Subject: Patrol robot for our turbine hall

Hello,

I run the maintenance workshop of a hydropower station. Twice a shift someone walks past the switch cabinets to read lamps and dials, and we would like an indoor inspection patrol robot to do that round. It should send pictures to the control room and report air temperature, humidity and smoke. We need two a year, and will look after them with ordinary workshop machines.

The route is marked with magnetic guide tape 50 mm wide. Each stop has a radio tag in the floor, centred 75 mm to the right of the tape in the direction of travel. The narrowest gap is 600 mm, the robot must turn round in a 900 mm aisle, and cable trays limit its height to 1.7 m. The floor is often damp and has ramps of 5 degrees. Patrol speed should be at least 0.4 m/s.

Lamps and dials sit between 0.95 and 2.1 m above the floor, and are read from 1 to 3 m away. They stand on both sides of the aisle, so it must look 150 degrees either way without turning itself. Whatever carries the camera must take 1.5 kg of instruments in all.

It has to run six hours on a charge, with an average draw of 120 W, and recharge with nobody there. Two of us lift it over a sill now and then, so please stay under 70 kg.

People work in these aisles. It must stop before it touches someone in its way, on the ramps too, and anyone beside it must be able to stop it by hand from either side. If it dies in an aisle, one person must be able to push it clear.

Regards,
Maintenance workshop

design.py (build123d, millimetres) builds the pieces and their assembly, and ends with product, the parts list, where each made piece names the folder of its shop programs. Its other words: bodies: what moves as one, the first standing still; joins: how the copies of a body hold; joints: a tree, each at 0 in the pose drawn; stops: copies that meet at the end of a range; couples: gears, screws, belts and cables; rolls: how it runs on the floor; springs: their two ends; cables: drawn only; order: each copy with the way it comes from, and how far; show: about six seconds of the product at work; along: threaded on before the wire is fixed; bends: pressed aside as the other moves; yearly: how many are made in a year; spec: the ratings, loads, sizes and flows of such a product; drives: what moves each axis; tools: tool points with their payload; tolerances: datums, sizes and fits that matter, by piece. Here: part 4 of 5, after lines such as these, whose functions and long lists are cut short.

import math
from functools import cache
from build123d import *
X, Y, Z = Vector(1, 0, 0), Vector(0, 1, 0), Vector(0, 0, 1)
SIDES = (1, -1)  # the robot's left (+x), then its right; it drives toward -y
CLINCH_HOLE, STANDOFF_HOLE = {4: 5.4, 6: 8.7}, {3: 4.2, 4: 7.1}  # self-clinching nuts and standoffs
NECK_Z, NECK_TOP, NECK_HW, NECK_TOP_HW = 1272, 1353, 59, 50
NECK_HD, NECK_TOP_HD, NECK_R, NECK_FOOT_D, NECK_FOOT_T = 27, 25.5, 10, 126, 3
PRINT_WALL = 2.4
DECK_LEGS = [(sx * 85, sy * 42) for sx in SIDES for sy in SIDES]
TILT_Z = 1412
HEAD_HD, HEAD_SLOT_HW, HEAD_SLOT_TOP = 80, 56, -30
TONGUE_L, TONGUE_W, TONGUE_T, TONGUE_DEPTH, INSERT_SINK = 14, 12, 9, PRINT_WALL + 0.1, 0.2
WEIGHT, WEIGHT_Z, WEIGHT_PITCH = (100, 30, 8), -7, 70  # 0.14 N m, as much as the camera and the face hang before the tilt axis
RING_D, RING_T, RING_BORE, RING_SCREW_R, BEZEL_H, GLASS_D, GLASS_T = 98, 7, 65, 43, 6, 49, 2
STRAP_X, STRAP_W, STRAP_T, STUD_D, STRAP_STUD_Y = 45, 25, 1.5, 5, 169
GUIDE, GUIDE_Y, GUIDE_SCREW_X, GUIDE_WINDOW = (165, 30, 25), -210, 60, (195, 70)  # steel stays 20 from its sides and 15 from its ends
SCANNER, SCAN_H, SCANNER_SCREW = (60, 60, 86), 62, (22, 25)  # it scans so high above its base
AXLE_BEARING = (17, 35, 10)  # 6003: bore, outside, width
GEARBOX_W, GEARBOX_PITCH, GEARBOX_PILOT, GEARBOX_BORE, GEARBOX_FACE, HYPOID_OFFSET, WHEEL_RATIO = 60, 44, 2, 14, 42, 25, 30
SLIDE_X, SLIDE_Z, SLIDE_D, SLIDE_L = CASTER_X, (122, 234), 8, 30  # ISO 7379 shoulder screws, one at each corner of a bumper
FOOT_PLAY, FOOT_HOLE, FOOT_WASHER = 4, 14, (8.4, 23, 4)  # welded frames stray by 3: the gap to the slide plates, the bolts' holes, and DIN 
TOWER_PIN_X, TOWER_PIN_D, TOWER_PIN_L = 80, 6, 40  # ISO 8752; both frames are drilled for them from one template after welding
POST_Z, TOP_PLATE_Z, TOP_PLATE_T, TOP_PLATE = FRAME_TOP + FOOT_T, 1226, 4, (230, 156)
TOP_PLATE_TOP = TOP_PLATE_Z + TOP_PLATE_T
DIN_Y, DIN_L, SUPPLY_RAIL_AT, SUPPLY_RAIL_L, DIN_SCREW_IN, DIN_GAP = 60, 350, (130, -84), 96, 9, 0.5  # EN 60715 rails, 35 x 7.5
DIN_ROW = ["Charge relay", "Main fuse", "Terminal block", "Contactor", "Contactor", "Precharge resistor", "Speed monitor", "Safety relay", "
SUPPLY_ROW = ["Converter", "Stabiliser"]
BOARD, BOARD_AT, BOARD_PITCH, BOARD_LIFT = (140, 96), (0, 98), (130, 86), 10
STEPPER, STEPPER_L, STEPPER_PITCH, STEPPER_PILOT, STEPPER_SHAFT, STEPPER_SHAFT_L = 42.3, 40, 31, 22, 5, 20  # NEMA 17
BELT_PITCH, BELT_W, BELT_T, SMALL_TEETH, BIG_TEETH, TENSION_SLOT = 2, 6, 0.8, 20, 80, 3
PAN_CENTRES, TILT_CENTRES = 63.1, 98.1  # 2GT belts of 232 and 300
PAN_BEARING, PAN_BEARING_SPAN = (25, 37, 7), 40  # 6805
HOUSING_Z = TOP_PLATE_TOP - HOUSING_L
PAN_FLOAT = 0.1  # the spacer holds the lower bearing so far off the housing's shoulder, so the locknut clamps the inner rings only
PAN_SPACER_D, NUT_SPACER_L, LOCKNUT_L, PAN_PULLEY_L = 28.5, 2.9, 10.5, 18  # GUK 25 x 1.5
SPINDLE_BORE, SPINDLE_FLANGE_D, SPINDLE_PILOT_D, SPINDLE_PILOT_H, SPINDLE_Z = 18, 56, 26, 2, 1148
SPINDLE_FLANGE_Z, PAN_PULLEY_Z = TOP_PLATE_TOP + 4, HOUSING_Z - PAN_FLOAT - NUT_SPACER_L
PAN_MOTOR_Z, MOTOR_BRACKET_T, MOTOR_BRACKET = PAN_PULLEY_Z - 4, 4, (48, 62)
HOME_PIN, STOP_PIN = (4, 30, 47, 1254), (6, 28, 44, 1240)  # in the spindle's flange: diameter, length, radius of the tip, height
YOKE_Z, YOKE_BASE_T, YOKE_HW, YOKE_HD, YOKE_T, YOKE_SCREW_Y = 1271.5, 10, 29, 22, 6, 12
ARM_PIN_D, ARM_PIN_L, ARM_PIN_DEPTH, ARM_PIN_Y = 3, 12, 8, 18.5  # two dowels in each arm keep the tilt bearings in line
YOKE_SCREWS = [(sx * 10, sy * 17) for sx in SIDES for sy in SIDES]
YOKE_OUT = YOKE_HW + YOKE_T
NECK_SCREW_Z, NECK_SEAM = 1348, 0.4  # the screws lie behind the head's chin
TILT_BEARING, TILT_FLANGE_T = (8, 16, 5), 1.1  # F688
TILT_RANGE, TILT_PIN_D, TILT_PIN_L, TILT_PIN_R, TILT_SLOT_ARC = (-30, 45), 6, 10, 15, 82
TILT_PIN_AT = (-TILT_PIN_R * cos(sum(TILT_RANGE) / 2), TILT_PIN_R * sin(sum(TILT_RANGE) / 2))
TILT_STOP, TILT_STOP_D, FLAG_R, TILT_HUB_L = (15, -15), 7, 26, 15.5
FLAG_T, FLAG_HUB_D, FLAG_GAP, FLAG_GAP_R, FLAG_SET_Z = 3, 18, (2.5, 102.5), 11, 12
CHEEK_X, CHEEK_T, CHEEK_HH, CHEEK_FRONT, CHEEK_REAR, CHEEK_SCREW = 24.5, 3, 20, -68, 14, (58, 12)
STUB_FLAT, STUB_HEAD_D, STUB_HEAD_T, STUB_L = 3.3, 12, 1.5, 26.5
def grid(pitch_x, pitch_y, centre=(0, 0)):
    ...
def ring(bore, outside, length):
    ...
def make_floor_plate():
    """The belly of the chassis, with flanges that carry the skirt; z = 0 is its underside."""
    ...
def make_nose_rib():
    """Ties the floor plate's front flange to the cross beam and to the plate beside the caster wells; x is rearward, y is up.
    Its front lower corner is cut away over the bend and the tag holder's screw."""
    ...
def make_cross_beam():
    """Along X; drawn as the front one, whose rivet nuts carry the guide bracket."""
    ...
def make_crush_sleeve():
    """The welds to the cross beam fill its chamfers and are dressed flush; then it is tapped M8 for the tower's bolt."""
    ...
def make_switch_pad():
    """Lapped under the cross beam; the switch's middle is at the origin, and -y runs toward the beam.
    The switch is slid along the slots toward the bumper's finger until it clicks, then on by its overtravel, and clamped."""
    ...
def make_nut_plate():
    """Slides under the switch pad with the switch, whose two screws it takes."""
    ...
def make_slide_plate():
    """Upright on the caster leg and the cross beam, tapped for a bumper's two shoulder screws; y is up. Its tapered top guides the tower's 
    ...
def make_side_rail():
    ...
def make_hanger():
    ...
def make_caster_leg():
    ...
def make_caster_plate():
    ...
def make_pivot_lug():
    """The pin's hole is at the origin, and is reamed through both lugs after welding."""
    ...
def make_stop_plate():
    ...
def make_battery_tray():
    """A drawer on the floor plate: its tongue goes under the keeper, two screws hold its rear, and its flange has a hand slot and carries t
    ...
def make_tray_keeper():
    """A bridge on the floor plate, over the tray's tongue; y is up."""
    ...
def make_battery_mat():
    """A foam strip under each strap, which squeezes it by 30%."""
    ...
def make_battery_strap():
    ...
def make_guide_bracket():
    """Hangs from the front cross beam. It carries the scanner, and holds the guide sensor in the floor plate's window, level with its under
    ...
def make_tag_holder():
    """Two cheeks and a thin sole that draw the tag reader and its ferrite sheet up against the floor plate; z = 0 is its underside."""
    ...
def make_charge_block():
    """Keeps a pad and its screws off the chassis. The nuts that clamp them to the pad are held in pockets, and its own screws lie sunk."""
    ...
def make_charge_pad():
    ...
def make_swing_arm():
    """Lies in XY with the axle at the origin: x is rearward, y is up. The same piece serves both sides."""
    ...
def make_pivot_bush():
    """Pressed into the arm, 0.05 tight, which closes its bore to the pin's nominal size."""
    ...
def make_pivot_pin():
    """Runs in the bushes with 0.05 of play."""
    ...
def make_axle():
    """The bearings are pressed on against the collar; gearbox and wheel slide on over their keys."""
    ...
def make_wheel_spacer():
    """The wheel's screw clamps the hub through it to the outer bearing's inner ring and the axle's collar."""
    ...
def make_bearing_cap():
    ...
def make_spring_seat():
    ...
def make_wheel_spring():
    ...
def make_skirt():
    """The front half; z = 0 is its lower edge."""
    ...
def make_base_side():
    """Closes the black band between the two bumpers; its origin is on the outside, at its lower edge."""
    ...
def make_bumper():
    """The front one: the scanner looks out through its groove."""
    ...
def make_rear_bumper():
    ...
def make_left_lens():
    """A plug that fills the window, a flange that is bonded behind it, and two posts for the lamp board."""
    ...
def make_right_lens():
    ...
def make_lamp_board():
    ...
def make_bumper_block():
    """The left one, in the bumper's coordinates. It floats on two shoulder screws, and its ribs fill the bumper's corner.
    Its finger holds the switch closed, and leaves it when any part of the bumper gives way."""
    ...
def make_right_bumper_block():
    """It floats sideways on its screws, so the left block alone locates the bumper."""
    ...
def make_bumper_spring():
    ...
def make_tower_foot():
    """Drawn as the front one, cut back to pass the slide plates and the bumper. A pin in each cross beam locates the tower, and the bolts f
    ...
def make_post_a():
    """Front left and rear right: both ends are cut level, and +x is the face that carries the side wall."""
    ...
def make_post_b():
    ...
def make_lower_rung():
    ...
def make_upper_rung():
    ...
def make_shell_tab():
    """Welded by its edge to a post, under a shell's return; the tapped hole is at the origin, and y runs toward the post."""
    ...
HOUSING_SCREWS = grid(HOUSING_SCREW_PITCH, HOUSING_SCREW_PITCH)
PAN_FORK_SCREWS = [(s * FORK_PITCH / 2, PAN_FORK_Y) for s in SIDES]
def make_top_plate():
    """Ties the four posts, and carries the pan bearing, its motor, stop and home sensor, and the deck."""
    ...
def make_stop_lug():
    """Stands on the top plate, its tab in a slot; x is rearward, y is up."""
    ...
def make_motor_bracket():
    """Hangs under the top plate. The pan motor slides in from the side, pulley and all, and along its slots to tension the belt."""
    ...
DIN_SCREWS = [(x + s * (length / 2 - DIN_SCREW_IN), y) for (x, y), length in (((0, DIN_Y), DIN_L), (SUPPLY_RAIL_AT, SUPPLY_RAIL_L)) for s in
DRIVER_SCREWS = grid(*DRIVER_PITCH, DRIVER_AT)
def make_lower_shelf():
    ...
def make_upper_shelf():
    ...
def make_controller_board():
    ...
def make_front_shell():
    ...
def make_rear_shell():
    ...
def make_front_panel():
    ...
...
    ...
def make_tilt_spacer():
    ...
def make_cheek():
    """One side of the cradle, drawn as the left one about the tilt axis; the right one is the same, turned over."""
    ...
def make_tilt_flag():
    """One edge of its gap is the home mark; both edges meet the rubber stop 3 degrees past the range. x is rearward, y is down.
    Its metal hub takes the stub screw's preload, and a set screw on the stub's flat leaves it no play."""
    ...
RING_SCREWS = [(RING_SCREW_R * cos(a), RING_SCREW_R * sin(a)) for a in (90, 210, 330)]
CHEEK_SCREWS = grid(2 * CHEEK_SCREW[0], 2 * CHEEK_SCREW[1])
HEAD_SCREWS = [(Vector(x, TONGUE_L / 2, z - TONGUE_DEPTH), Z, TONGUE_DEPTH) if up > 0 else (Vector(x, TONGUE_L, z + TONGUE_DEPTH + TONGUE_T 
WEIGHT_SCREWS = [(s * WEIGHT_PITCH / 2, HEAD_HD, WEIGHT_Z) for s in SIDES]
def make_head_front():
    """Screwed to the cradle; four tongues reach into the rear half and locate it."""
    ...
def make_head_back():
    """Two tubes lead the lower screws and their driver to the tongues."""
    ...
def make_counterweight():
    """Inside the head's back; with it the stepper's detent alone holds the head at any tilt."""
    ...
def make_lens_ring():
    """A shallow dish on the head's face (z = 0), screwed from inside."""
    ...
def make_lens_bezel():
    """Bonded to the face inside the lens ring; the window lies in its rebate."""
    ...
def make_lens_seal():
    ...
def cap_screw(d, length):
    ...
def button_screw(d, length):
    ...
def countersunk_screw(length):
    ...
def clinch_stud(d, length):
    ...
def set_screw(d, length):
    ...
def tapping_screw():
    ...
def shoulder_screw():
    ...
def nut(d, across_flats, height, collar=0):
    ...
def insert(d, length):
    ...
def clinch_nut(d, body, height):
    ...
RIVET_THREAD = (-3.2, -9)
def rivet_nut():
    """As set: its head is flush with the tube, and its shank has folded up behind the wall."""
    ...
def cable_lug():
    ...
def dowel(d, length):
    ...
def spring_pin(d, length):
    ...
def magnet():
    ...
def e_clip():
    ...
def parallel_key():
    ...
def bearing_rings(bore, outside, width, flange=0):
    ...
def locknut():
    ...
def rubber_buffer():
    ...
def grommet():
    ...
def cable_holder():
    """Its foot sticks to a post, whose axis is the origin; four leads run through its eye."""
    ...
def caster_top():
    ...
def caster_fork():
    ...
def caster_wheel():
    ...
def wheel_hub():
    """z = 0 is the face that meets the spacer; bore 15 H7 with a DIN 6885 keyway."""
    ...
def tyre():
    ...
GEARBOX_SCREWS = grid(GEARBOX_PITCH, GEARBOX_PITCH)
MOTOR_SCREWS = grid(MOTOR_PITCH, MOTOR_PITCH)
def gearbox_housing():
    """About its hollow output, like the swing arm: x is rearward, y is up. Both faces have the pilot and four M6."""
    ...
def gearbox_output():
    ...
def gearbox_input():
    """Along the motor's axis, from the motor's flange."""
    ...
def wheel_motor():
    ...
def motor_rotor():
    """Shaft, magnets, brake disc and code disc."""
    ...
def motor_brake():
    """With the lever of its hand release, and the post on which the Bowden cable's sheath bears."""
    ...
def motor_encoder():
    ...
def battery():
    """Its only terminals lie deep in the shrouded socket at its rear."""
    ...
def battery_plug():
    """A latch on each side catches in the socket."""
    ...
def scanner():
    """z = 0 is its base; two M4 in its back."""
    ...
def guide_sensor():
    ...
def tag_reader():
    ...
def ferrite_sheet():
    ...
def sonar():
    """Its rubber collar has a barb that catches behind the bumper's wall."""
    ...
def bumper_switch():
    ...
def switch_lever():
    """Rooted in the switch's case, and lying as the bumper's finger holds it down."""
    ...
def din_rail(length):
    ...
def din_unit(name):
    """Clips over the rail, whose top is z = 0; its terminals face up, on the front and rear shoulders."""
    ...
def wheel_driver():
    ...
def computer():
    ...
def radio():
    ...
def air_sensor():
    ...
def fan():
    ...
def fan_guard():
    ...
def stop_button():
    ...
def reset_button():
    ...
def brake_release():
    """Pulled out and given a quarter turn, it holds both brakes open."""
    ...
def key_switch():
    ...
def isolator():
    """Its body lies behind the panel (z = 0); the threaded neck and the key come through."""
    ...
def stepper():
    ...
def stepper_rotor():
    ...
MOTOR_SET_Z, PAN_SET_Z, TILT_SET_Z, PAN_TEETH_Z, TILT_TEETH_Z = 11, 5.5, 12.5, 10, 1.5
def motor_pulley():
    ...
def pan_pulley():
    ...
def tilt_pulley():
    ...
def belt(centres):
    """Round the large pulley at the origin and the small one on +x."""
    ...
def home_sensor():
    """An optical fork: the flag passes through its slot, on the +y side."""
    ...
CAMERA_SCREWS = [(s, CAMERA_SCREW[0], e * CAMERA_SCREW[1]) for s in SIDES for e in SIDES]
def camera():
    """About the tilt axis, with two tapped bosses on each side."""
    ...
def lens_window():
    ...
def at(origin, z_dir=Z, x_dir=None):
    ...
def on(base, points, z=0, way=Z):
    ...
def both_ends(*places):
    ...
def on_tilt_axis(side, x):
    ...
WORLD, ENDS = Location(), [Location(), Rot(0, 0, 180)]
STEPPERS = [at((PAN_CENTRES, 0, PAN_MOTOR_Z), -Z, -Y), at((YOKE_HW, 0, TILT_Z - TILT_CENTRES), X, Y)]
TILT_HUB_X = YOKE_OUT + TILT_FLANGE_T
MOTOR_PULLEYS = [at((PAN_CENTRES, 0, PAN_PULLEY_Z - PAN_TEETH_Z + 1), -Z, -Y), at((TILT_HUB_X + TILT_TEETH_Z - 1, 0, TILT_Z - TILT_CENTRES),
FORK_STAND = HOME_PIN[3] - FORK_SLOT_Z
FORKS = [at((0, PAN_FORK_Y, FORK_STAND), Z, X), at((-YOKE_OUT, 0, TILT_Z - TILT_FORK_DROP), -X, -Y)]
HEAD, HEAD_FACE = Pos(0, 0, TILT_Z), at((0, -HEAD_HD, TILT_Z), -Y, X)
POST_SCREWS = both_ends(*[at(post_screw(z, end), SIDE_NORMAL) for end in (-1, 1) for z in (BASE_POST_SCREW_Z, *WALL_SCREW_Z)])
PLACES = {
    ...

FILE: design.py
    "Deck": [Pos(0, 0, TOP_PLATE_TOP) * Location(DECK_FACE)],
    "Deck insert": on(WORLD, DECK_LEGS, TOP_PLATE_TOP, -Z),
    "Deck screw": on(WORLD, DECK_LEGS, TOP_PLATE_Z, -Z),
    "Pan housing": [Pos(0, 0, HOUSING_Z)],
    "Housing screw": on(WORLD, HOUSING_SCREWS, TOP_PLATE_TOP),
    "Pan bearing inner": [Pos(0, 0, HOUSING_Z + z) for z in (-PAN_FLOAT, PAN_BEARING_SPAN)],
    "Pan spacer": [Pos(0, 0, HOUSING_Z + PAN_BEARING[2] - PAN_FLOAT)],
    "Nut spacer": [Pos(0, 0, PAN_PULLEY_Z)],
    "Locknut": [at((0, 0, PAN_PULLEY_Z - PAN_PULLEY_L), -Z)],
    "Spindle": [Pos(0, 0, SPINDLE_Z)],
    "Pan pulley": [at((0, 0, PAN_PULLEY_Z), -Z, -X)],
    "Home pin": [at((0, -HOME_PIN[2], HOME_PIN[3]), Y)],
    "Stop pin": [at((0, -STOP_PIN[2], STOP_PIN[3]), Y)],
    "Fork standoff": on(WORLD, PAN_FORK_SCREWS, TOP_PLATE_Z),
    "Home sensor": FORKS,
    "Stepper": STEPPERS, "Stepper rotor": STEPPERS, "Motor pulley": MOTOR_PULLEYS,
    "Motor set screw": [p * at((7, 0, MOTOR_SET_Z), X) for p in MOTOR_PULLEYS],
    "Pan motor screw": on(STEPPERS[0], grid(STEPPER_PITCH, STEPPER_PITCH), MOTOR_BRACKET_T),
    "Tilt motor screw": on(STEPPERS[1], grid(STEPPER_PITCH, STEPPER_PITCH), YOKE_T),
    "Pulley set screw": [at((-PAN_BEARING[0] / 2 - 5, 0, PAN_PULLEY_Z - PAN_SET_Z), -X), at((TILT_HUB_X + TILT_SET_Z, STUB_FLAT + 5, TILT_Z), Y)],
    "Pan belt": [Pos(0, 0, PAN_PULLEY_Z - PAN_TEETH_Z - 0.5 - BELT_W)],
    "Tilt belt": [at((TILT_HUB_X + TILT_TEETH_Z + 0.5, 0, TILT_Z), X, -Z)],
    "Yoke base": [Pos(0, 0, YOKE_Z)],
    "Yoke screw": on(WORLD, YOKE_SCREWS, YOKE_Z + YOKE_BASE_T),
    "Drive arm": [at((YOKE_HW, 0, TILT_Z), X, Y)],
    "Idle arm": [at((-YOKE_OUT, 0, TILT_Z), X, Y)],
    "Arm pin": [at((s * YOKE_OUT, e * ARM_PIN_Y, YOKE_Z + YOKE_BASE_T / 2), -s * X) for s in SIDES for e in SIDES],
    "Arm screw": [at((s * YOKE_OUT, e * YOKE_SCREW_Y, YOKE_Z + YOKE_BASE_T / 2), s * X) for s in SIDES for e in SIDES],
    "Tilt bearing inner": [on_tilt_axis(s, TILT_HUB_X - TILT_BEARING[2]) for s in SIDES],
    "Tilt pin": [at((s * YOKE_OUT, TILT_PIN_AT[0], TILT_Z + TILT_PIN_AT[1]), -s * X) for s in SIDES],
    "Neck half": both_ends(Pos(0, 0, NECK_Z)),
    "Neck screw": both_ends(*[at((s * (YOKE_HW + YOKE_T / 2), NECK_TOP_HD - 0.5, NECK_SCREW_Z), Y) for s in SIDES]),
    "Cheek": [HEAD, HEAD * Rot(0, 180, 0)],
    "Tilt stub": [on_tilt_axis(s, CHEEK_X) for s in SIDES],
    "Tilt spacer": [on_tilt_axis(s, CHEEK_X + CHEEK_T) for s in SIDES],
    "Tilt pulley": [on_tilt_axis(1, TILT_HUB_X)],
    "Tilt flag": [on_tilt_axis(-1, TILT_HUB_X)],
    "Flag set screw": [at((-TILT_HUB_X - FLAG_SET_Z, STUB_FLAT + 6, TILT_Z), Y)],
    "Stub washer": [on_tilt_axis(s, TILT_HUB_X + TILT_HUB_L) for s in SIDES],
    "Stub screw": [on_tilt_axis(s, TILT_HUB_X + TILT_HUB_L + 1) for s in SIDES],
    "Tilt stop": [at((-YOKE_OUT, TILT_STOP[0], TILT_Z + TILT_STOP[1]), -X)],
    "Tilt stop screw": [at((-YOKE_OUT - 11, TILT_STOP[0], TILT_Z + TILT_STOP[1]), -X)],
    "Camera": [HEAD],
    "Camera screw": [at((s * (CHEEK_X + CHEEK_T), y, TILT_Z + z), s * X) for s, y, z in CAMERA_SCREWS],
    "Head front": [HEAD], "Head back": [HEAD],

    "Head insert": [at((x, CHEEK_FRONT, TILT_Z + z), Y) for x, z in CHEEK_SCREWS] + [HEAD * at(mouth - way * INSERT_SINK, way) for mouth, way, _ in HEAD_SCREWS],
    "Cheek screw": [at((x, CHEEK_FRONT + CHEEK_T, TILT_Z + z), Y) for x, z in CHEEK_SCREWS],
    "Head screw": [HEAD * at(mouth + way * wall, way) for mouth, way, wall in HEAD_SCREWS],
    "Counterweight": [HEAD * at((0, HEAD_HD - PRINT_WALL, WEIGHT_Z), -Y, X)],
    "Weight screw": [HEAD * at(seat, Y) for seat in WEIGHT_SCREWS],
    "Lens ring": [HEAD_FACE], "Lens bezel": [HEAD_FACE], "Lens seal": [HEAD_FACE],
    "Lens window": [HEAD_FACE * Pos(0, 0, BEZEL_H - GLASS_T)],
    "Ring screw": on(HEAD_FACE, RING_SCREWS, -PRINT_WALL, -Z),
}
for twin, first in (("Axle bearing outer", "Axle bearing inner"), ("Pan bearing outer", "Pan bearing inner"), ("Tilt bearing outer", "Tilt bearing inner"),
                    ("Tyre", "Wheel"), ("Switch lever", "Bumper switch")):
    PLACES[twin] = PLACES[first]


def copies(name, piece):
    return [place * piece for place in PLACES[name]]


if __name__ == "__main__":
    assembly = Compound(children=[
        *copies("Floor plate", make_floor_plate()),  # Floor plate
        *copies("Pivot lug", make_pivot_lug()),  # Pivot lug
        *copies("Hanger", make_hanger()),  # Hanger
        *copies("Stop plate", make_stop_plate()),  # Stop plate
        *copies("Side rail", make_side_rail()),  # Side rail
        *copies("Cross beam", make_cross_beam()),  # Cross beam
        *copies("Nose rib", make_nose_rib()),  # Nose rib
        *copies("Crush sleeve", make_crush_sleeve()),  # Crush sleeve
        *copies("Switch pad", make_switch_pad()),  # Switch pad
        *copies("Slide plate", make_slide_plate()),  # Slide plate
        *copies("Tray keeper", make_tray_keeper()),  # Tray keeper
        *copies("Caster leg", make_caster_leg()),  # Caster leg
        *copies("Caster plate", make_caster_plate()),  # Caster plate
        *copies("Caster top", caster_top()),  # Caster top
        *copies("Caster fork", caster_fork()),  # Caster fork
        *copies("Caster wheel", caster_wheel()),  # Caster wheel
        *copies("Caster screw", cap_screw(6, 10)),  # Caster screw
        *copies("Swing arm", make_swing_arm()),  # Swing arm
        *copies("Pivot bush", make_pivot_bush()),  # Pivot bush
        *copies("Pivot pin", make_pivot_pin()),  # Pivot pin
        *copies("Pivot clip", e_clip()),  # Pivot clip
        *copies("Buffer", rubber_buffer()),  # Buffer
        *copies("Spring seat", make_spring_seat()),  # Spring seat
        *copies("Seat stud", set_screw(6, 16)),  # Seat stud
        *copies("Seat screw", cap_screw(6, 12)),  # Seat screw
        *copies("Wheel spring", make_wheel_spring()),  # Wheel spring
        *copies("Axle", make_axle()),  # Axle
        *copies("Axle bearing inner", bearing_rings(*AXLE_BEARING)[0]),  # Axle bearing inner
        *copies("Axle bearing outer", bearing_rings(*AXLE_BEARING)[1]),  # Axle bearing outer
        *copies("Axle key", parallel_key()),  # Axle key
        *copies("Bearing cap", make_bearing_cap()),  # Bearing cap
        *copies("Gearbox screw", cap_screw(6, 40)),  # Gearbox screw
        *copies("Gearbox", gearbox_housing()),  # Gearbox
        *copies("Gearbox output", gearbox_output()),  # Gearbox output
        *copies("Gearbox input", gearbox_input()),  # Gearbox input
        *copies("Gearbox bearing", ring(25, 37, 7)),  # Gearbox bearing
        *copies("Gearbox seal", ring(24, 32, 4)),  # Gearbox seal
        *copies("Wheel motor", wheel_motor()),  # Wheel motor
        *copies("Motor rotor", motor_rotor()),  # Motor rotor
        *copies("Motor brake", motor_brake()),  # Motor brake
        *copies("Motor encoder", motor_encoder()),  # Motor encoder
        *copies("Motor screw", cap_screw(4, 12)),  # Motor screw
        *copies("Wheel spacer", make_wheel_spacer()),  # Wheel spacer
        *copies("Wheel", wheel_hub()),  # Wheel
        *copies("Tyre", tyre()),  # Tyre
        *copies("Wheel washer", ring(6.6, 22, 2)),  # Wheel washer
        *copies("Wheel screw", cap_screw(6, 16)),  # Wheel screw
        *copies("Battery tray", make_battery_tray()),  # Battery tray
        *copies("Battery mat", make_battery_mat()),  # Battery mat
        *copies("Tray screw", button_screw(6, 12)),  # Tray screw
        *copies("Tray nut", clinch_nut(6, 11, 4)),  # Tray nut
        *copies("Skirt nut", clinch_nut(4, 7.9, 2)),  # Skirt nut
        *copies("Battery", battery()),  # Battery
        *copies("Battery plug", battery_plug()),  # Battery plug
        *copies("Battery strap", make_battery_strap()),  # Battery strap
        *copies("Strap stud", clinch_stud(STUD_D, 12)),  # Strap stud
        *copies("Strap nut", nut(5, 8, 4.7, 1.5)),  # Strap nut
        *copies("Guide sensor", guide_sensor()),  # Guide sensor
        *copies("Guide bracket", make_guide_bracket()),  # Guide bracket
        *copies("Guide screw", button_screw(4, 8)),  # Guide screw
        *copies("Scanner", scanner()),  # Scanner
        *copies("Scanner screw", button_screw(4, 8)),  # Scanner screw
        *copies("Bracket screw", button_screw(4, 12)),  # Bracket screw
        *copies("Tag reader", tag_reader()),  # Tag reader
        *copies("Ferrite sheet", ferrite_sheet()),  # Ferrite sheet
        *copies("Tag holder", make_tag_holder()),  # Tag holder
        *copies("Underside screw", button_screw(4, 12)),  # Underside screw
        *copies("Charge block", make_charge_block()),  # Charge block
        *copies("Charge pad", make_charge_pad()),  # Charge pad
        *copies("Pad screw", countersunk_screw(30)),  # Pad screw
        *copies("Thin nut", nut(5, 8, 2.5)),  # Thin nut
        *copies("Cable lug", cable_lug()),  # Cable lug
        *copies("Pad nut", nut(5, 8, 4.7)),  # Pad nut
        *copies("Skirt", make_skirt()),  # Skirt
        *copies("Skirt screw", button_screw(4, 8)),  # Skirt screw
        *copies("Base side", make_base_side()),  # Base side
        *copies("Base side screw", button_screw(4, 8)),  # Base side screw
        *copies("Bumper", make_bumper()),  # Bumper
        *copies("Rear bumper", make_rear_bumper()),  # Rear bumper
        *copies("Bumper block", make_bumper_block()),  # Bumper block
        *copies("Right bumper block", make_right_bumper_block()),  # Right bumper block
        *copies("Bumper insert", insert(4, 8)),  # Bumper insert
        *copies("Bumper screw", button_screw(4, 12)),  # Bumper screw
        *copies("Slide screw", shoulder_screw()),  # Slide screw
        *copies("Bumper spring", make_bumper_spring()),  # Bumper spring
        *copies("Bumper switch", bumper_switch()),  # Bumper switch
        *copies("Switch lever", switch_lever()),  # Switch lever
        *copies("Nut plate", make_nut_plate()),  # Nut plate
        *copies("Switch screw", cap_screw(3, 16)),  # Switch screw
        *copies("Sonar", sonar()),  # Sonar
        *copies("Left lens", make_left_lens()),  # Left lens
        *copies("Right lens", make_right_lens()),  # Right lens
        *copies("Lamp board", make_lamp_board()),  # Lamp board
        *copies("Lamp screw", tapping_screw()),  # Lamp screw
        *copies("Tower foot", make_tower_foot()),  # Tower foot
        *copies("Tower pin", spring_pin(TOWER_PIN_D, TOWER_PIN_L)),  # Tower pin
        *copies("Foot washer", ring(*FOOT_WASHER)),  # Foot washer
        *copies("Foot bolt", cap_screw(8, 30)),  # Foot bolt
        *copies("Post A", make_post_a()),  # Post A
        *copies("Post B", make_post_b()),  # Post B
        *copies("Lower rung", make_lower_rung()),  # Lower rung
        *copies("Upper rung", make_upper_rung()),  # Upper rung
        *copies("Top plate", make_top_plate()),  # Top plate
        *copies("Stop lug", make_stop_lug()),  # Stop lug
        *copies("Motor bracket", make_motor_bracket()),  # Motor bracket
        *copies("Shell tab", make_shell_tab()),  # Shell tab
        *copies("Rivet nut", rivet_nut()),  # Rivet nut
        *copies("Lower shelf", make_lower_shelf()),  # Lower shelf
        *copies("Upper shelf", make_upper_shelf()),  # Upper shelf
        *copies("Shelf screw", button_screw(4, 10)),  # Shelf screw
        *copies("Cable holder", cable_holder()),  # Cable holder
        *copies("Grommet", grommet()),  # Grommet
        *copies("Shelf nut", clinch_nut(4, 7.9, 2)),  # Shelf nut
        *copies("Unit screw", button_screw(4, 8)),  # Unit screw
        *copies("Mounting rail", din_rail(DIN_L)),  # Mounting rail
        *copies("Supply rail", din_rail(SUPPLY_RAIL_L)),  # Supply rail
        *copies("Charge relay", din_unit("Charge relay")),  # Charge relay
        *copies("Main fuse", din_unit("Main fuse")),  # Main fuse
        *copies("Terminal block", din_unit("Terminal block")),  # Terminal block
        *copies("Contactor", din_unit("Contactor")),  # Contactor
        *copies("Safety relay", din_unit("Safety relay")),  # Safety relay
        *copies("Output module", din_unit("Output module")),  # Output module
        *copies("Speed monitor", din_unit("Speed monitor")),  # Speed monitor
        *copies("Precharge resistor", din_unit("Precharge resistor")),  # Precharge resistor
        *copies("Stabiliser", din_unit("Stabiliser")),  # Stabiliser
        *copies("Converter", din_unit("Converter")),  # Converter
        *copies("Wheel driver", wheel_driver()),  # Wheel driver
        *copies("Computer", computer()),  # Computer
        *copies("Radio", radio()),  # Radio
        *copies("Board standoff", ring(3, STANDOFF_HOLE[3], BOARD_LIFT)),  # Board standoff
        *copies("Controller board", make_controller_board()),  # Controller board
        *copies("Board screw", button_screw(3, 8)),  # Board screw
        *copies("Air duct", make_air_duct()),  # Air duct
        *copies("Air sensor", air_sensor()),  # Air sensor
        *copies("Air sensor insert", insert(3, 6)),  # Air sensor insert
        *copies("Sensor screw", button_screw(3, 8)),  # Sensor screw
        *copies("Front shell", make_front_shell()),  # Front shell
        *copies("Front panel", make_front_panel()),  # Front panel
        *copies("Grille", make_grille()),  # Grille
        *copies("Filter frame", make_filter_frame()),  # Filter frame
        *copies("Magnet", magnet()),  # Magnet
        *copies("Filter mat", make_filter_mat()),  # Filter mat
        *copies("Rear shell", make_rear_shell()),  # Rear shell
        *copies("Door", make_door()),  # Door
        *copies("Door block", make_door_block()),  # Door block
        *copies("Door insert", insert(4, 8)),  # Door insert
        *copies("Door screw", button_screw(4, 12)),  # Door screw
        *copies("Fan", fan()),  # Fan
        *copies("Fan guard", fan_guard()),  # Fan guard
        *copies("Fan screw", button_screw(4, 35)),  # Fan screw
        *copies("Fan insert", insert(4, 8)),  # Fan insert
        *copies("Stop button", stop_button()),  # Stop button
        *copies("Button cup", make_button_cup()),  # Button cup
        *copies("Reset button", reset_button()),  # Reset button
        *copies("Key switch", key_switch()),  # Key switch
        *copies("Brake release", brake_release()),  # Brake release
        *copies("Isolator", isolator()),  # Isolator
        *copies("Button nut", nut(22, 27, 5)),  # Button nut
        *copies("Shell screw", button_screw(5, 8)),  # Shell screw
        *copies("Side wall", make_side_wall()),  # Side wall
        *copies("Wall screw", button_screw(4, 10)),  # Wall screw
        *copies("Cover standoff", ring(4, STANDOFF_HOLE[4], 12)),  # Cover standoff
        *copies("Lower cover", make_lower_cover()),  # Lower cover
        *copies("Upper cover", make_upper_cover()),  # Upper cover
        *copies("Cover screw", button_screw(4, 10)),  # Cover screw
        *copies("Deck", make_deck()),  # Deck
        *copies("Deck insert", insert(4, 8)),  # Deck insert
        *copies("Deck screw", cap_screw(4, 12)),  # Deck screw
        *copies("Pan housing", make_pan_housing()),  # Pan housing
        *copies("Housing screw", button_screw(5, 12)),  # Housing screw
        *copies("Pan bearing inner", bearing_rings(*PAN_BEARING)[0]),  # Pan bearing inner
        *copies("Pan bearing outer", bearing_rings(*PAN_BEARING)[1]),  # Pan bearing outer
        *copies("Pan spacer", make_pan_spacer()),  # Pan spacer
        *copies("Nut spacer", make_nut_spacer()),  # Nut spacer
        *copies("Locknut", locknut()),  # Locknut
        *copies("Spindle", make_spindle()),  # Spindle
        *copies("Pan pulley", pan_pulley()),  # Pan pulley
        *copies("Home pin", dowel(*HOME_PIN[:2])),  # Home pin
        *copies("Stop pin", dowel(*STOP_PIN[:2])),  # Stop pin
        *copies("Fork standoff", ring(3, STANDOFF_HOLE[3], FORK_STAND - TOP_PLATE_Z)),  # Fork standoff
        *copies("Home sensor", home_sensor()),  # Home sensor
        *copies("Stepper", stepper()),  # Stepper
        *copies("Stepper rotor", stepper_rotor()),  # Stepper rotor
        *copies("Motor pulley", motor_pulley()),  # Motor pulley
        *copies("Motor set screw", set_screw(3, 5)),  # Motor set screw
        *copies("Pan motor screw", button_screw(3, 8)),  # Pan motor screw
        *copies("Tilt motor screw", cap_screw(3, 10)),  # Tilt motor screw
        *copies("Pulley set screw", set_screw(4, 5)),  # Pulley set screw
        *copies("Pan belt", belt(PAN_CENTRES)),  # Pan belt
        *copies("Tilt belt", belt(TILT_CENTRES)),  # Tilt belt
        *copies("Yoke base", make_yoke_base()),  # Yoke base
        *copies("Yoke screw", cap_screw(4, 18)),  # Yoke screw
        *copies("Drive arm", make_drive_arm()),  # Drive arm
        *copies("Idle arm", make_idle_arm()),  # Idle arm
        *copies("Arm pin", dowel(ARM_PIN_D, ARM_PIN_L)),  # Arm pin
        *copies("Arm screw", cap_screw(4, 14)),  # Arm screw
        *copies("Tilt bearing inner", bearing_rings(*TILT_BEARING, TILT_FLANGE_T)[0]),  # Tilt bearing inner
        *copies("Tilt bearing outer", bearing_rings(*TILT_BEARING, TILT_FLANGE_T)[1]),  # Tilt bearing outer
        *copies("Tilt pin", dowel(TILT_PIN_D, TILT_PIN_L)),  # Tilt pin
        *copies("Neck half", make_neck_half()),  # Neck half
        *copies("Neck screw", button_screw(3, 8)),  # Neck screw
        *copies("Cheek", make_cheek()),  # Cheek
        *copies("Tilt stub", make_tilt_stub()),  # Tilt stub
        *copies("Tilt spacer", make_tilt_spacer()),  # Tilt spacer
        *copies("Tilt pulley", tilt_pulley()),  # Tilt pulley
        *copies("Tilt flag", make_tilt_flag()),  # Tilt flag
        *copies("Flag set screw", set_screw(3, 6)),  # Flag set screw
        *copies("Stub washer", ring(3.4, 12, 1)),  # Stub washer
        *copies("Stub screw", cap_screw(3, 10)),  # Stub screw
        *copies("Tilt stop", ring(3.1, TILT_STOP_D, 11)),  # Tilt stop
        *copies("Tilt stop screw", cap_screw(3, 16)),  # Tilt stop screw
        *copies("Camera", camera()),  # Camera
        *copies("Camera screw", button_screw(3, 8)),  # Camera screw
        *copies("Head front", make_head_front()),  # Head front
        *copies("Head back", make_head_back()),  # Head back
        *copies("Head insert", insert(3, 6)),  # Head insert
        *copies("Cheek screw", cap_screw(3, 8)),  # Cheek screw
        *copies("Head screw", button_screw(3, 8)),  # Head screw
        *copies("Counterweight", make_counterweight()),  # Counterweight
        *copies("Weight screw", button_screw(4, 10)),  # Weight screw
        *copies("Lens ring", make_lens_ring()),  # Lens ring
        *copies("Lens bezel", make_lens_bezel()),  # Lens bezel
        *copies("Lens seal", make_lens_seal()),  # Lens seal
        *copies("Lens window", lens_window()),  # Lens window
        *copies("Ring screw", tapping_screw()),  # Ring screw
    ])


# ================================================================ the product
ORANGE, BLACK, GREY, WHITE = "#e0561f paint", "#141618 paint", "#70757a paint", "#e4e4ea plastic"
CASTER_UNIT = "swivel caster 75 mm, polyurethane tread, 60 kg"
WHEEL_UNIT = "drive wheel 150 x 40, polyurethane on aluminium, keyed bore 15"
GEARBOX_UNIT = "right-angle hypoid gearbox 30:1 with hollow output, greased"
MOTOR_UNIT = "brushless motor 24 V 100 W 0.32 N m 3000 rpm with spring-applied brake, hand release and 1000-line encoder"
STEPPER_UNIT = "stepper motor NEMA 17, 0.4 N m 1.2 A"
SWITCH_UNIT = "hinge-lever microswitch V3, 24 V 5 A, operating position 15.2, overtravel 1.6"


def made(folder, material, finish, **more):
    return {"folder": folder, "material": material, "finish": finish, **more}


def bought(name, finish=None, grams=None, **more):
    return {"bought": name, **({"finish": finish, "grams": grams} if finish else {}), **more}


def thread(d, start, end, pitch=None, male=False):
    return {"male": male, "d": d, "pitch": pitch or {3: 0.5, 4: 0.7, 6: 1}[d], "from": list(start), "to": list(end)}


BUTTON_THREAD = thread(22, (0, 0, 0), (0, 0, -16), 1, True)
SCANNER_THREADS = [thread(4, *[(s * SCANNER_SCREW[0], SCANNER[1] / 2 - depth, SCANNER_SCREW[1]) for depth in (0, 8)]) for s in SIDES]
GEARBOX_THREADS = ([thread(6, (x, y, s * GEARBOX_W / 2), (x, y, s * (GEARBOX_W / 2 - 12))) for s in SIDES for x, y in GEARBOX_SCREWS]
                   + [thread(4, (-GEARBOX_FACE, HYPOID_OFFSET + y, z), (9 - GEARBOX_FACE, HYPOID_OFFSET + y, z)) for y, z in MOTOR_SCREWS])

PIECES = {
    "Floor plate": made("floor_plate", "mild steel S235", BLACK),
    "Pivot lug": made("pivot_lug", "mild steel S235", BLACK),
    "Hanger": made("hanger", "mild steel S235", BLACK),
    "Stop plate": made("stop_plate", "mild steel S235", BLACK),
    "Side rail": made("side_rail", "mild steel S235", BLACK),
    "Cross beam": made("cross_beam", "mild steel S235", BLACK),
    "Nose rib": made("nose_rib", "mild steel S235", BLACK),
    "Crush sleeve": made("crush_sleeve", "mild steel S235", BLACK),
    "Switch pad": made("switch_pad", "mild steel S235", BLACK),
    "Slide plate": made("slide_plate", "mild steel S235", BLACK),
    "Tray keeper": made("tray_keeper", "mild steel S235", BLACK),
    "Caster leg": made("caster_leg", "mild steel S235", BLACK),
    "Caster plate": made("caster_plate", "mild steel S235", BLACK),
    "Caster top": bought(CASTER_UNIT, "zinc steel", 110),
    "Caster fork": bought(CASTER_UNIT, "zinc steel", 140),
    "Caster wheel": bought(CASTER_UNIT, "#2a2a2a plastic", 100),
    "Caster screw": bought("ISO4762 M6x10"),
    "Swing arm": made("swing_arm", "aluminium 6061-T6", "aluminium"),
    "Pivot bush": made("pivot_bush", "phosphor bronze", "bronze"),
    "Pivot pin": made("pivot_pin", "steel C45", "blackened steel"),
    "Pivot clip": bought("DIN6799 9"),
    "Buffer": bought("rubber buffer 20 x 15 with M6 stud", "black rubber", 10, material="rubber NR", threads=[thread(6, (0, 0, 0), (0, 0, -8), male=True)]),
    "Spring seat": made("spring_seat", "aluminium 6061-T6", "aluminium"),
    "Seat stud": bought("ISO4026 M6x16"),
    "Seat screw": bought("ISO4762 M6x12"),
    "Wheel spring": made("wheel_spring", "spring steel", "blackened steel"),
    "Axle": made("axle", "steel C45", "blackened steel"),
    "Axle bearing inner": bought("BEARING 6003"),
    "Axle bearing outer": bought("BEARING 6003"),
    "Axle key": bought("parallel key DIN 6885 A 5x5x20", "steel", 4),
    "Bearing cap": made("bearing_cap", "mild steel S235", "zinc steel"),
    "Gearbox screw": bought("ISO4762 M6x40"),
    "Gearbox": bought(GEARBOX_UNIT, "#8f9aa3 paint", 720, threads=GEARBOX_THREADS),
    "Gearbox output": bought(GEARBOX_UNIT, "steel", 270),
    "Gearbox input": bought(GEARBOX_UNIT, "steel", 55),
    "Gearbox bearing": bought(GEARBOX_UNIT, "steel", 22),
    "Gearbox seal": bought(GEARBOX_UNIT, "black rubber", 3, material="rubber NBR"),
    "Wheel motor": bought(MOTOR_UNIT, "black paint", 760),
    "Motor rotor": bought(MOTOR_UNIT, "steel", 290),
    "Motor brake": bought(MOTOR_UNIT, "zinc steel", 330),
    "Motor encoder": bought(MOTOR_UNIT, "black plastic", 30),
    "Motor screw": bought("ISO4762 M4x12"),
    "Wheel spacer": made("wheel_spacer", "steel C45", "blackened steel"),
    "Wheel": bought(WHEEL_UNIT, "aluminium", 480),
    "Tyre": bought(WHEEL_UNIT, "#303030 rubber", 240),
    "Wheel washer": bought("washer ISO 7094 6, 22 x 2", "zinc steel", 5),
    "Wheel screw": bought("ISO4762 M6x16"),
    "Battery tray": made("battery_tray", "aluminium 5052-H32", "aluminium"),
    "Battery mat": made("battery_mat", "foam", "black foam"),
    "Tray screw": bought("ISO7380 M6x12"),
    "Tray nut": bought("CLINCH M6"),
    "Skirt nut": bought("CLINCH M4"),
    "Battery": bought("LiFePO4 battery pack 25.6 V 40 Ah with 40 A fuse, protection board, thermistors and a shrouded socket", "#23466e plastic", 9000),
    "Battery plug": bought("latching battery plug 50 A, two poles, keyed and finger-safe", "#b01c1c plastic", 45),
    "Battery strap": made("battery_strap", "stainless steel 304", "stainless steel"),
    "Strap stud": bought("STUD M5x12"),
    "Strap nut": bought("ISO7040 M5"),
    "Guide sensor": bought("magnetic guide sensor 24 V, 160 mm, RS-485", "black plastic", 190, threads=[thread(4, (s * GUIDE_SCREW_X, 0, GUIDE[2]), (s * GUIDE_SCREW_X, 0, GUIDE[2] - 9)) for s in SIDES]),
    "Guide bracket": made("guide_bracket", "aluminium 5052-H32", BLACK),
    "Guide screw": bought("ISO7380 M4x8"),
    "Scanner": bought("safety laser scanner 24 V 4 W with protective and warning fields, two safety outputs", "black plastic", 250, threads=SCANNER_THREADS),
    "Scanner screw": bought("ISO7380 M4x8"),
    "Bracket screw": bought("ISO7380 M4x12"),
    "Tag reader": bought("RFID tag reader 24 V, RS-485, in a flat case 8 high", "#d8dae6 plastic", 35),
    "Ferrite sheet": bought("self-adhesive ferrite sheet 46 x 40 x 0.5 for RFID on metal", "#2a2a2a plastic", 3),
    "Tag holder": made("tag_holder", "ABS", "#1c2140 plastic"),
    "Underside screw": bought("ISO7380 M4x12"),
    "Charge block": made("charge_block", "ABS", "black plastic"),
    "Charge pad": made("charge_pad", "copper", "nickel"),
    "Pad screw": bought("ISO10642 M5x30"),
    "Thin nut": bought("ISO4035 M5"),
    "Cable lug": bought("angled ring lug M5 for 2.5 mm2, tinned", "nickel", 2, material="copper"),
    "Pad nut": bought("ISO4032 M5"),
    "Skirt": made("skirt", "aluminium 5052-H32", ORANGE),
    "Skirt screw": bought("ISO7380 M4x8") | {"finish": "stainless steel"},
    "Base side": made("base_side", "aluminium 5052-H32", BLACK),
    "Base side screw": bought("ISO7380 M4x8"),
    "Bumper": made("bumper", "ABS", BLACK),
    "Rear bumper": made("rear_bumper", "ABS", BLACK),
    "Bumper block": made("bumper_block", "PETG", "black plastic"),
    "Right bumper block": made("right_bumper_block", "PETG", "black plastic"),
    "Bumper insert": bought("INSERT M4x8"),
    "Bumper screw": bought("ISO7380 M4x12"),
    "Slide screw": bought("shoulder screw ISO 7379 8 x 30, M6", "blackened steel", 19, threads=[thread(6, (0, 0, -SLIDE_L), (0, 0, -SLIDE_L - 11), male=True)]),
    "Bumper spring": made("bumper_spring", "stainless steel 304", "stainless steel"),
    "Bumper switch": bought(SWITCH_UNIT, "#555555 plastic", 6),
    "Switch lever": bought(SWITCH_UNIT, "stainless steel", 0.4, material="stainless spring steel 301", flexible=True),
    "Nut plate": made("nut_plate", "mild steel S235", "zinc steel"),
    "Switch screw": bought("ISO4762 M3x16"),
    "Sonar": bought("ultrasonic sensor 40 kHz 24 V, RS-485, in a rubber collar", "black rubber", 10, material="rubber EPDM"),
    "Left lens": made("left_lens", "PETG", "#e9eeea plastic"),
    "Right lens": made("right_lens", "PETG", "#e9eeea plastic"),
    "Lamp board": made("lamp_board", "FR4", "white plastic"),
    "Lamp screw": bought("TAPPING 2.2x6.5"),
    "Tower foot": made("tower_foot", "mild steel S235", GREY),
    "Tower pin": bought("slotted spring pin ISO 8752 6 x 40", "blackened steel", 5.5),
    "Foot washer": bought("thick washer DIN 6340 8.4, 23 x 4", "blackened steel", 11),
    "Foot bolt": bought("ISO4762 M8x30"),
    "Post A": made("post_a", "mild steel S235", GREY),
    "Post B": made("post_b", "mild steel S235", GREY),
    "Lower rung": made("lower_rung", "mild steel S235", GREY),
    "Upper rung": made("upper_rung", "mild steel S235", GREY),
    "Top plate": made("top_plate", "mild steel S235", GREY),
    "Stop lug": made("stop_lug", "mild steel S235", GREY),
    "Motor bracket": made("motor_bracket", "mild steel S235", GREY),
    "Shell tab": made("shell_tab", "mild steel S235", GREY),
    "Rivet nut": bought("blind rivet nut M4, small head, for a 6 mm hole", "zinc steel", 1.2, set=True, threads=[thread(4, *[(0, 0, z) for z in RIVET_THREAD])]),
    "Lower shelf": made("lower_shelf", "aluminium 5052-H32", "aluminium"),
    "Upper shelf": made("upper_shelf", "aluminium 5052-H32", "aluminium"),
    "Shelf screw": bought("ISO7380 M4x10"),
    "Cable holder": bought("self-adhesive cable holder 10 x 28, nylon", "white plastic", 3),
    "Grommet": bought("rubber grommet for a 40 mm hole", "black rubber", 5, material="rubber EPDM"),
    "Shelf nut": bought("CLINCH M4"),
    "Unit screw": bought("ISO7380 M4x8"),
    "Mounting rail": bought("top-hat rail EN 60715 35 x 7.5, 350 long", "zinc steel", 115),
    "Supply rail": bought("top-hat rail EN 60715 35 x 7.5, 96 long", "zinc steel", 32),
    "Charge relay": bought("one-way solid-state charging relay 18-36 V 16 A, fused, closed by its input, with status contact, rail mounted", "#3f6fb0 plastic", 140),
    "Main fuse": bought("fuse holder with 30 A DC fuse, rail mounted", "#d9d9d4 plastic", 150),
    "Terminal block": bought("fused distribution block, plus and minus, 40 A, rail mounted", "#8c8c88 plastic", 160),
    "Contactor": bought("DC contactor 40 A with 24 V coil, suppressor and mirror contact, rail mounted", "#d9d9d4 plastic", 230),
    "Precharge resistor": bought("wire-wound precharge resistor 47 ohm 25 W in a metal case, rail mounted", "aluminium", 70),
    "Safety relay": bought("configurable two-channel safety relay 24 V, 12 inputs and 4 contact outputs 6 A, rail mounted", "#e6c619 plastic", 330),
    "Output module": bought("expansion for the safety relay 24 V, on its side bus: 4 inputs and 4 separate gold-plated contact outputs 1 mA to 6 A, rail mounted", "#e6c619 plastic", 190),
    "Speed monitor": bought("safe speed and direction monitor for the safety relay 24 V, on its side bus: feeds two encoders and passes their signals on, rail mounted", "#e6c619 plastic", 120),
    "Stabiliser": bought("DC-DC converter 18-36 V to 24 V 60 W, rail mounted", "#4a4f55 plastic", 220),
    "Converter": bought("DC-DC converter 18-36 V to 12 V 60 W, rail mounted", "#4a4f55 plastic", 220),
    "Wheel driver": bought("two-channel brushless motor driver 20-36 V 2 x 20 A, 2200 uF, with a separate logic supply, encoder inputs, safe torque off, a speed-limit input, "
                           "a ready contact, and two separately fed 1 A brake outputs that hold at half voltage", "black anodised aluminium", 380),
    "Computer": bought("passively cooled computer 12 V 30 W with two power-over-Ethernet ports", "#3a3f45 paint", 1400),
    "Radio": bought("wireless network client 4 W with two antennas, fed over its network cable", "#2b2b2b plastic", 220),
    "Board standoff": bought("STANDOFF M3x10"),
    "Controller board": made("controller_board", "FR4", "green plastic"),
    "Board screw": bought("ISO7380 M3x8"),
    "Air duct": made("air_duct", "PETG", "#9a9a9a plastic"),
    "Air sensor": bought("temperature, humidity and smoke sensor module 24 V, RS-485", "white plastic", 35),
    "Air sensor insert": bought("INSERT M3x6"),
    "Sensor screw": bought("ISO7380 M3x8"),
    "Front shell": made("front_shell", "ABS", ORANGE),
    "Front panel": made("front_panel", "acrylic", WHITE),
    "Grille": made("grille", "acrylic", WHITE),
    "Filter frame": made("filter_frame", "acrylic", "white plastic"),
    "Magnet": bought("MAGNET 6x3"),
    "Filter mat": made("filter_mat", "foam", "#9a9a9a foam"),
    "Rear shell": made("rear_shell", "ABS", ORANGE),
    "Door": made("door", "ABS", ORANGE),
    "Door block": made("door_block", "ABS", "black plastic"),
    "Door insert": bought("INSERT M4x8"),
    "Door screw": bought("ISO7380 M4x12"),
    "Fan": bought("fan 80 x 80 x 25, 24 V 2 W", "black plastic", 80),
    "Fan guard": bought("wire finger guard 80 mm", "chrome", 14),
    "Fan screw": bought("ISO7380 M4x35"),
    "Fan insert": bought("INSERT M4x8"),
    "Stop button": bought("latching emergency stop button 22 mm, head 40, stroke 4.5, two break contacts 24 V 6 A", "#c8161d plastic", 45, threads=[BUTTON_THREAD]),
    "Button cup": made("button_cup", "ABS", "#e6c619 plastic"),
    "Reset button": bought("push button 22 mm, one make contact 24 V 6 A", "#1f5fbf plastic", 30, threads=[BUTTON_THREAD]),
    "Key switch": bought("key switch 22 mm with spring return, two make contacts 24 V 6 A", "chrome", 55, threads=[BUTTON_THREAD]),
    "Brake release": bought("twist-lock pull handle 22 mm for two Bowden cables, with a break contact 24 V 6 A", "black plastic", 110, threads=[BUTTON_THREAD]),
    "Isolator": bought("battery isolator switch 100 A DC with key, 22 mm panel neck", "#b01c1c plastic", 120, threads=[thread(22, (0, 0, 0), (0, 0, 12), 1, True)]),
    "Button nut": bought("panel nut M22 x 1", "black plastic", 2, threads=[thread(22, (0, 0, 0), (0, 0, 5), 1)]),
    "Shell screw": bought("ISO7380 M5x8"),
    "Side wall": made("side_wall", "aluminium 5052-H32", ORANGE),
    "Wall screw": bought("ISO7380 M4x10"),
    "Cover standoff": bought("STANDOFF M4x12"),
    "Lower cover": made("lower_cover", "ABS", ORANGE),
    "Upper cover": made("upper_cover", "ABS", ORANGE),
    "Cover screw": bought("ISO7380 M4x10"),
    "Deck": made("deck", "ABS", ORANGE),
    "Deck insert": bought("INSERT M4x8"),
    "Deck screw": bought("ISO4762 M4x12"),
    "Pan housing": made("pan_housing", "aluminium 6061-T6", "aluminium"),
    "Housing screw": bought("ISO7380 M5x12"),
    "Pan bearing inner": bought("BEARING 6805"),
    "Pan bearing outer": bought("BEARING 6805"),
    "Pan spacer": made("pan_spacer", "aluminium 6061-T6", "aluminium"),
    "Nut spacer": made("nut_spacer", "aluminium 6061-T6", "aluminium"),
    "Locknut": bought("self-locking shaft nut GUK M25 x 1.5", "zinc steel", 30, threads=[thread(25, (0, 0, 0), (0, 0, LOCKNUT_L), 1.5)]),
    "Spindle": made("spindle", "aluminium 6061-T6", "aluminium", threads=[thread(25, (0, 0, 0), (0, 0, SPINDLE_THREAD), 1.5, True)]),
    "Pan pulley": bought("timing pulley 2GT 80 teeth, bore 25", "aluminium", 50, threads=[thread(4, (12.5, 0, PAN_SET_Z), (18, 0, PAN_SET_Z))]),
    "Home pin": bought("ISO2338 4x30"),
    "Stop pin": bought("ISO2338 6x28"),
    "Fork standoff": bought("STANDOFF M3x20"),
    "Home sensor": bought("slotted optical sensor 5 V", "black plastic", 4),
    "Stepper": bought(STEPPER_UNIT, "black paint", 215, threads=[thread(3, (x, y, 0), (x, y, -5)) for x, y in grid(STEPPER_PITCH, STEPPER_PITCH)]),
    "Stepper rotor": bought(STEPPER_UNIT, "steel", 65),
    "Motor pulley": bought("timing pulley 2GT 20 teeth, bore 5", "aluminium", 5, threads=[thread(3, (2.5, 0, MOTOR_SET_Z), (7.5, 0, MOTOR_SET_Z))]),
    "Motor set screw": bought("ISO4026 M3x5"),
    "Pan motor screw": bought("ISO7380 M3x8"),
    "Tilt motor screw": bought("ISO4762 M3x10"),
    "Pulley set screw": bought("ISO4026 M4x5"),
    "Pan belt": bought("timing belt 2GT 232 x 6", "black rubber", 2, material="rubber CR"),
    "Tilt belt": bought("timing belt 2GT 300 x 6", "black rubber", 2.5, material="rubber CR"),
    "Yoke base": made("yoke_base", "aluminium 6061-T6", "aluminium"),
    "Yoke screw": bought("ISO4762 M4x18"),
    "Drive arm": made("drive_arm", "aluminium 6061-T6", "aluminium"),
    "Idle arm": made("idle_arm", "aluminium 6061-T6", "aluminium"),
    "Arm pin": bought("ISO2338 3x12"),
    "Arm screw": bought("ISO4762 M4x14"),
    "Tilt bearing inner": bought("flanged ball bearing F688ZZ 8 x 16 x 5", "steel", 1.5),
    "Tilt bearing outer": bought("flanged ball bearing F688ZZ 8 x 16 x 5", "steel", 3),
    "Tilt pin": bought("ISO2338 6x10"),
    "Neck half": made("neck_half", "ABS", BLACK),
    "Neck screw": bought("ISO7380 M3x8"),
    "Cheek": made("cheek", "aluminium 5052-H32", "aluminium"),
    "Tilt stub": made("tilt_stub", "stainless steel 303", "stainless steel"),
    "Tilt spacer": made("tilt_spacer", "aluminium 6061-T6", "aluminium"),
    "Tilt pulley": bought("timing pulley 2GT 80 teeth, bore 8", "aluminium", 52, threads=[thread(4, (4, 0, TILT_SET_Z), (9, 0, TILT_SET_Z))]),
    "Tilt flag": made("tilt_flag", "aluminium 6061-T6", "black anodised aluminium"),
    "Flag set screw": bought("ISO4026 M3x6"),
    "Stub washer": bought("washer 3.4 x 12 x 1", "zinc steel", 0.8),
    "Stub screw": bought("ISO4762 M3x10"),
    "Tilt stop": bought("rubber-covered stop sleeve 3 x 7 x 11", "black rubber", 1),
    "Tilt stop screw": bought("ISO4762 M3x16"),
    "Camera": bought("zoom block camera 10x, 4 W, fed over its network cable", "#1d1d1f paint", 230, threads=[thread(3, (s * CHEEK_X, y, z), (s * (CHEEK_X - 6.5), y, z)) for s, y, z in CAMERA_SCREWS]),
    "Camera screw": bought("ISO7380 M3x8"),
    "Head front": made("head_front", "ABS", ORANGE),
    "Head back": made("head_back", "ABS", ORANGE),
    "Head insert": bought("INSERT M3x6"),
    "Cheek screw": bought("ISO4762 M3x8"),
    "Head screw": bought("ISO7380 M3x8"),
    "Counterweight": made("counterweight", "mild steel S235", "zinc steel"),

    "Weight screw": bought("ISO7380 M4x10"),
    "Lens ring": made("lens_ring", "ABS", "#c9c2ab paint"),
    "Lens bezel": made("lens_bezel", "ABS", WHITE),
    "Lens seal": made("lens_seal", "foam", "black foam"),
    "Lens window": bought("coated optical window 49 x 2", "#101214 glass", 9, material="glass"),
    "Ring screw": bought("TAPPING 2.2x6.5"),
}


def some(name, *numbers):
    return [f"{name}-{k}" for k in numbers]


def every(*names):
    return [copy for name in names for copy in some(name, *range(1, len(PLACES[name]) + 1))]


def share(k, *names, of=2):
    """The copies of these pieces that belong to the first or second side or end."""
    return [copy for name in names for n in [len(PLACES[name]) // of] for copy in every(name)[(k - 1) * n:k * n]]


def on_shelf(k, name):
    """The nuts or screws of the units on the lower or the upper shelf."""
    lower = len(DIN_SCREWS + DRIVER_SCREWS)
    return every(name)[:lower] if k == 1 else every(name)[lower:]


def place_of(copy):
    name, _, number = copy.rpartition("-")
    return PLACES[name][int(number) - 1]


def xyz(vector):
    return [round(v, 4) + 0.0 for v in Vector(vector)]


def put(names, way, travel):
    return [{"put": names, "from": xyz(way), "travel": travel}]


def fit(names, travel=50, sign=1):
    """Screws and the like go in along their own axes; those that point one way share a step."""
    ways = {}
    for copy in names:
        ways.setdefault(tuple(xyz(place_of(copy).z_axis.direction * sign)), []).append(copy)
    return [step for way, group in ways.items() for step in put(group, way, travel)]


def group(name, first, steps, way, travel):
    return [{"group": name, "steps": [{"put": first}, *steps]}, *put(["@" + name], way, travel)]


def joined(kind, names, *others):
    """Each of the names to its like in each of the other lists; a shorter list is shared out evenly."""
    return [[a, other[k * len(other) // len(names)], kind] for other in others for k, a in enumerate(names)]


SIDE_NAMES, END_NAMES = {1: "left", 2: "right"}, {1: "front", 2: "rear"}
POSTS = ["Post A-1", "Post B-2", "Post A-2", "Post B-1"]  # the front pair, then the rear pair
GEARBOX_PARTS = ("Gearbox", "Gearbox output", "Gearbox input", "Gearbox bearing", "Gearbox seal")
BUMPERS, BLOCKS = every("Bumper", "Rear bumper"), ("Bumper block", "Right bumper block")
MOTOR_PARTS = ("Wheel motor", "Motor rotor", "Motor brake", "Motor encoder")

BODIES = {"frame": ["Floor plate-1"]}
for k, side in SIDE_NAMES.items():
    BODIES[f"{side} arm"] = share(k, "Swing arm", "Pivot bush", "Buffer", "Seat stud", "Axle bearing outer", "Bearing cap", "Gearbox screw", "Gearbox", "Gearbox bearing",
                                  "Gearbox seal", "Wheel motor", "Motor brake", "Motor encoder", "Motor screw") + some("Spring seat", 2 * k - 1)
    BODIES[f"{side} wheel"] = share(k, "Axle", "Axle bearing inner", "Axle key", "Gearbox output", "Wheel spacer", "Wheel", "Tyre", "Wheel washer", "Wheel screw")
    BODIES[f"{side} rotor"] = share(k, "Motor rotor", "Gearbox input")
    BODIES[f"{END_NAMES[k]} bumper"] = [BUMPERS[k - 1], *share(k, *BLOCKS, "Bumper insert", "Bumper screw", "Left lens", "Right lens", "Lamp board", "Lamp screw")]
BODIES["rear bumper"] += every("Sonar")
for k in range(1, 5):
    BODIES[f"caster fork {k}"], BODIES[f"caster wheel {k}"] = some("Caster fork", k), some("Caster wheel", k)
BODIES["neck"] = (every("Spindle", "Pan bearing inner", "Pan spacer", "Nut spacer", "Locknut", "Pan pulley", "Yoke base", "Yoke screw", "Drive arm", "Idle arm", "Arm pin", "Arm screw",
                        "Tilt bearing outer", "Tilt motor screw", "Tilt belt", "Neck half", "Neck screw", "Tilt stop", "Tilt stop screw", "Tilt pin", "Home pin", "Stop pin")
                  + ["Pulley set screw-1", "Stepper-2", "Home sensor-2", "Sensor screw-5", "Sensor screw-6"])
BODIES["head"] = every("Head front", "Head back", "Cheek", "Tilt stub", "Tilt spacer", "Tilt bearing inner", "Tilt pulley", "Tilt flag", "Flag set screw", "Stub washer", "Stub screw", "Camera",
                       "Camera screw", "Head insert", "Cheek screw", "Head screw", "Counterweight", "Weight screw", "Lens ring", "Lens bezel", "Lens seal", "Lens window",
                       "Ring screw") + ["Pulley set screw-2"]
BODIES["pan rotor"], BODIES["tilt rotor"] = [share(k, "Stepper rotor", "Motor pulley", "Motor set screw") for k in (1, 2)]

POST_RIVETS, RUNG_RIVETS, BEAM_RIVETS = every("Rivet nut")[:len(POST_SCREWS)], every("Rivet nut")[len(POST_SCREWS):-2], every("Rivet nut")[-2:]
JOINS = [
    # MIG fillet welds
    *joined("weld", every("Pivot lug", "Hanger", "Tray keeper"), every("Floor plate")),
    *joined("weld", every("Hanger"), every("Side rail")),
    *joined("weld", every("Stop plate"), some("Hanger", 2, 4)),
    *joined("weld", every("Side rail") * 2, every("Cross beam")),
    *joined("weld", every("Caster leg"), every("Cross beam"), every("Caster plate")),
    *joined("weld", every("Nose rib"), every("Floor plate"), ["Cross beam-1"]),
    *joined("weld", every("Crush sleeve"), every("Cross beam")),
    *joined("weld", every("Switch pad"), every("Cross beam")),
    *joined("weld", every("Slide plate"), every("Cross beam"), some("Caster leg", 1, 2, 4, 3)),
    *joined("weld", every("Stop lug", "Motor bracket"), every("Top plate")),
    *joined("weld", POSTS, every("Tower foot"), every("Lower rung"), every("Upper rung"), every("Top plate")),
    *joined("weld", every("Shell tab"), POSTS),
    *joined("press", every("Pivot bush"), every("Swing arm")),
    *joined("press", every("Axle bearing inner"), every("Axle")),
    *joined("press", every("Strap stud", "Skirt nut"), every("Battery tray")),
    *joined("press", every("Tower pin"), every("Cross beam")),
    *joined("press", every("Tray nut"), every("Floor plate")),
    *joined("press", on_shelf(1, "Shelf nut"), every("Lower shelf")),
    *joined("press", on_shelf(2, "Shelf nut"), every("Upper shelf")),
    *joined("press", every("Board standoff"), every("Upper shelf")),
    *joined("press", every("Cover standoff"), every("Side wall")),
    *joined("press", every("Fork standoff"), every("Top plate")),
    *joined("press", every("Home pin", "Stop pin"), every("Spindle")),
    *joined("press", every("Arm pin"), every("Yoke base")),
    *joined("press", every("Tilt pin"), every("Drive arm", "Idle arm")),
    *joined("press", every("Pan bearing outer"), every("Pan housing")),
    *joined("press", every("Tilt bearing outer"), every("Drive arm", "Idle arm")),
    # the brass inserts are knurled and melted in
    *joined("press", every("Bumper insert"), share(1, *BLOCKS) + share(2, *BLOCKS)),
    *joined("press", every("Fan insert", "Air sensor insert"), every("Air duct")),
    *joined("press", every("Door insert"), every("Door block")),
    *joined("press", every("Deck insert"), every("Deck")),
    *joined("press", every("Head insert"), every("Head front")),
    *joined("stake", POST_RIVETS, ["Post A-1", "Post B-1", "Post A-2", "Post B-2"]),
    *joined("stake", RUNG_RIVETS, [f"{name} rung-{k}" for name in ("Lower", "Upper") for k in (2, 1, 2, 1)]),
    *joined("stake", BEAM_RIVETS, ["Cross beam-1"]),
    *joined("snap", every("Sonar"), every("Rear bumper")),
    *joined("snap", every("Battery plug"), every("Battery")),
    *joined("snap", every("Pivot clip"), every("Pivot pin")),
    *joined("snap", every(*dict.fromkeys(DIN_ROW)), every("Mounting rail")),
    *joined("snap", every(*SUPPLY_ROW), every("Supply rail")),
    *joined("glue", every("Wheel screw"), every("Axle")),  # threadlocker, which all screws of drives, casters, slides, pan and tilt get too
    *joined("glue", every("Left lens"), BUMPERS),
    *joined("glue", every("Right lens"), BUMPERS),
    *joined("glue", every("Ferrite sheet"), every("Tag reader")),
    *joined("glue", every("Button cup"), every("Upper cover")),
    *joined("glue", every("Cable holder"), every("Post B")),
    *joined("glue", every("Battery mat"), every("Battery tray")),
    *joined("glue", every("Front panel", "Air duct"), every("Front shell")),
    *joined("glue", every("Filter frame"), every("Grille")),
    *joined("glue", every("Magnet"), every("Filter frame", "Air duct")),
    *joined("magnet", share(1, "Magnet"), share(2, "Magnet")),
    *joined("glue", every("Door block"), every("Rear shell")),
    *joined("glue", every("Lens bezel", "Lens window", "Lens seal"), every("Head front", "Lens bezel", "Lens window")),
]
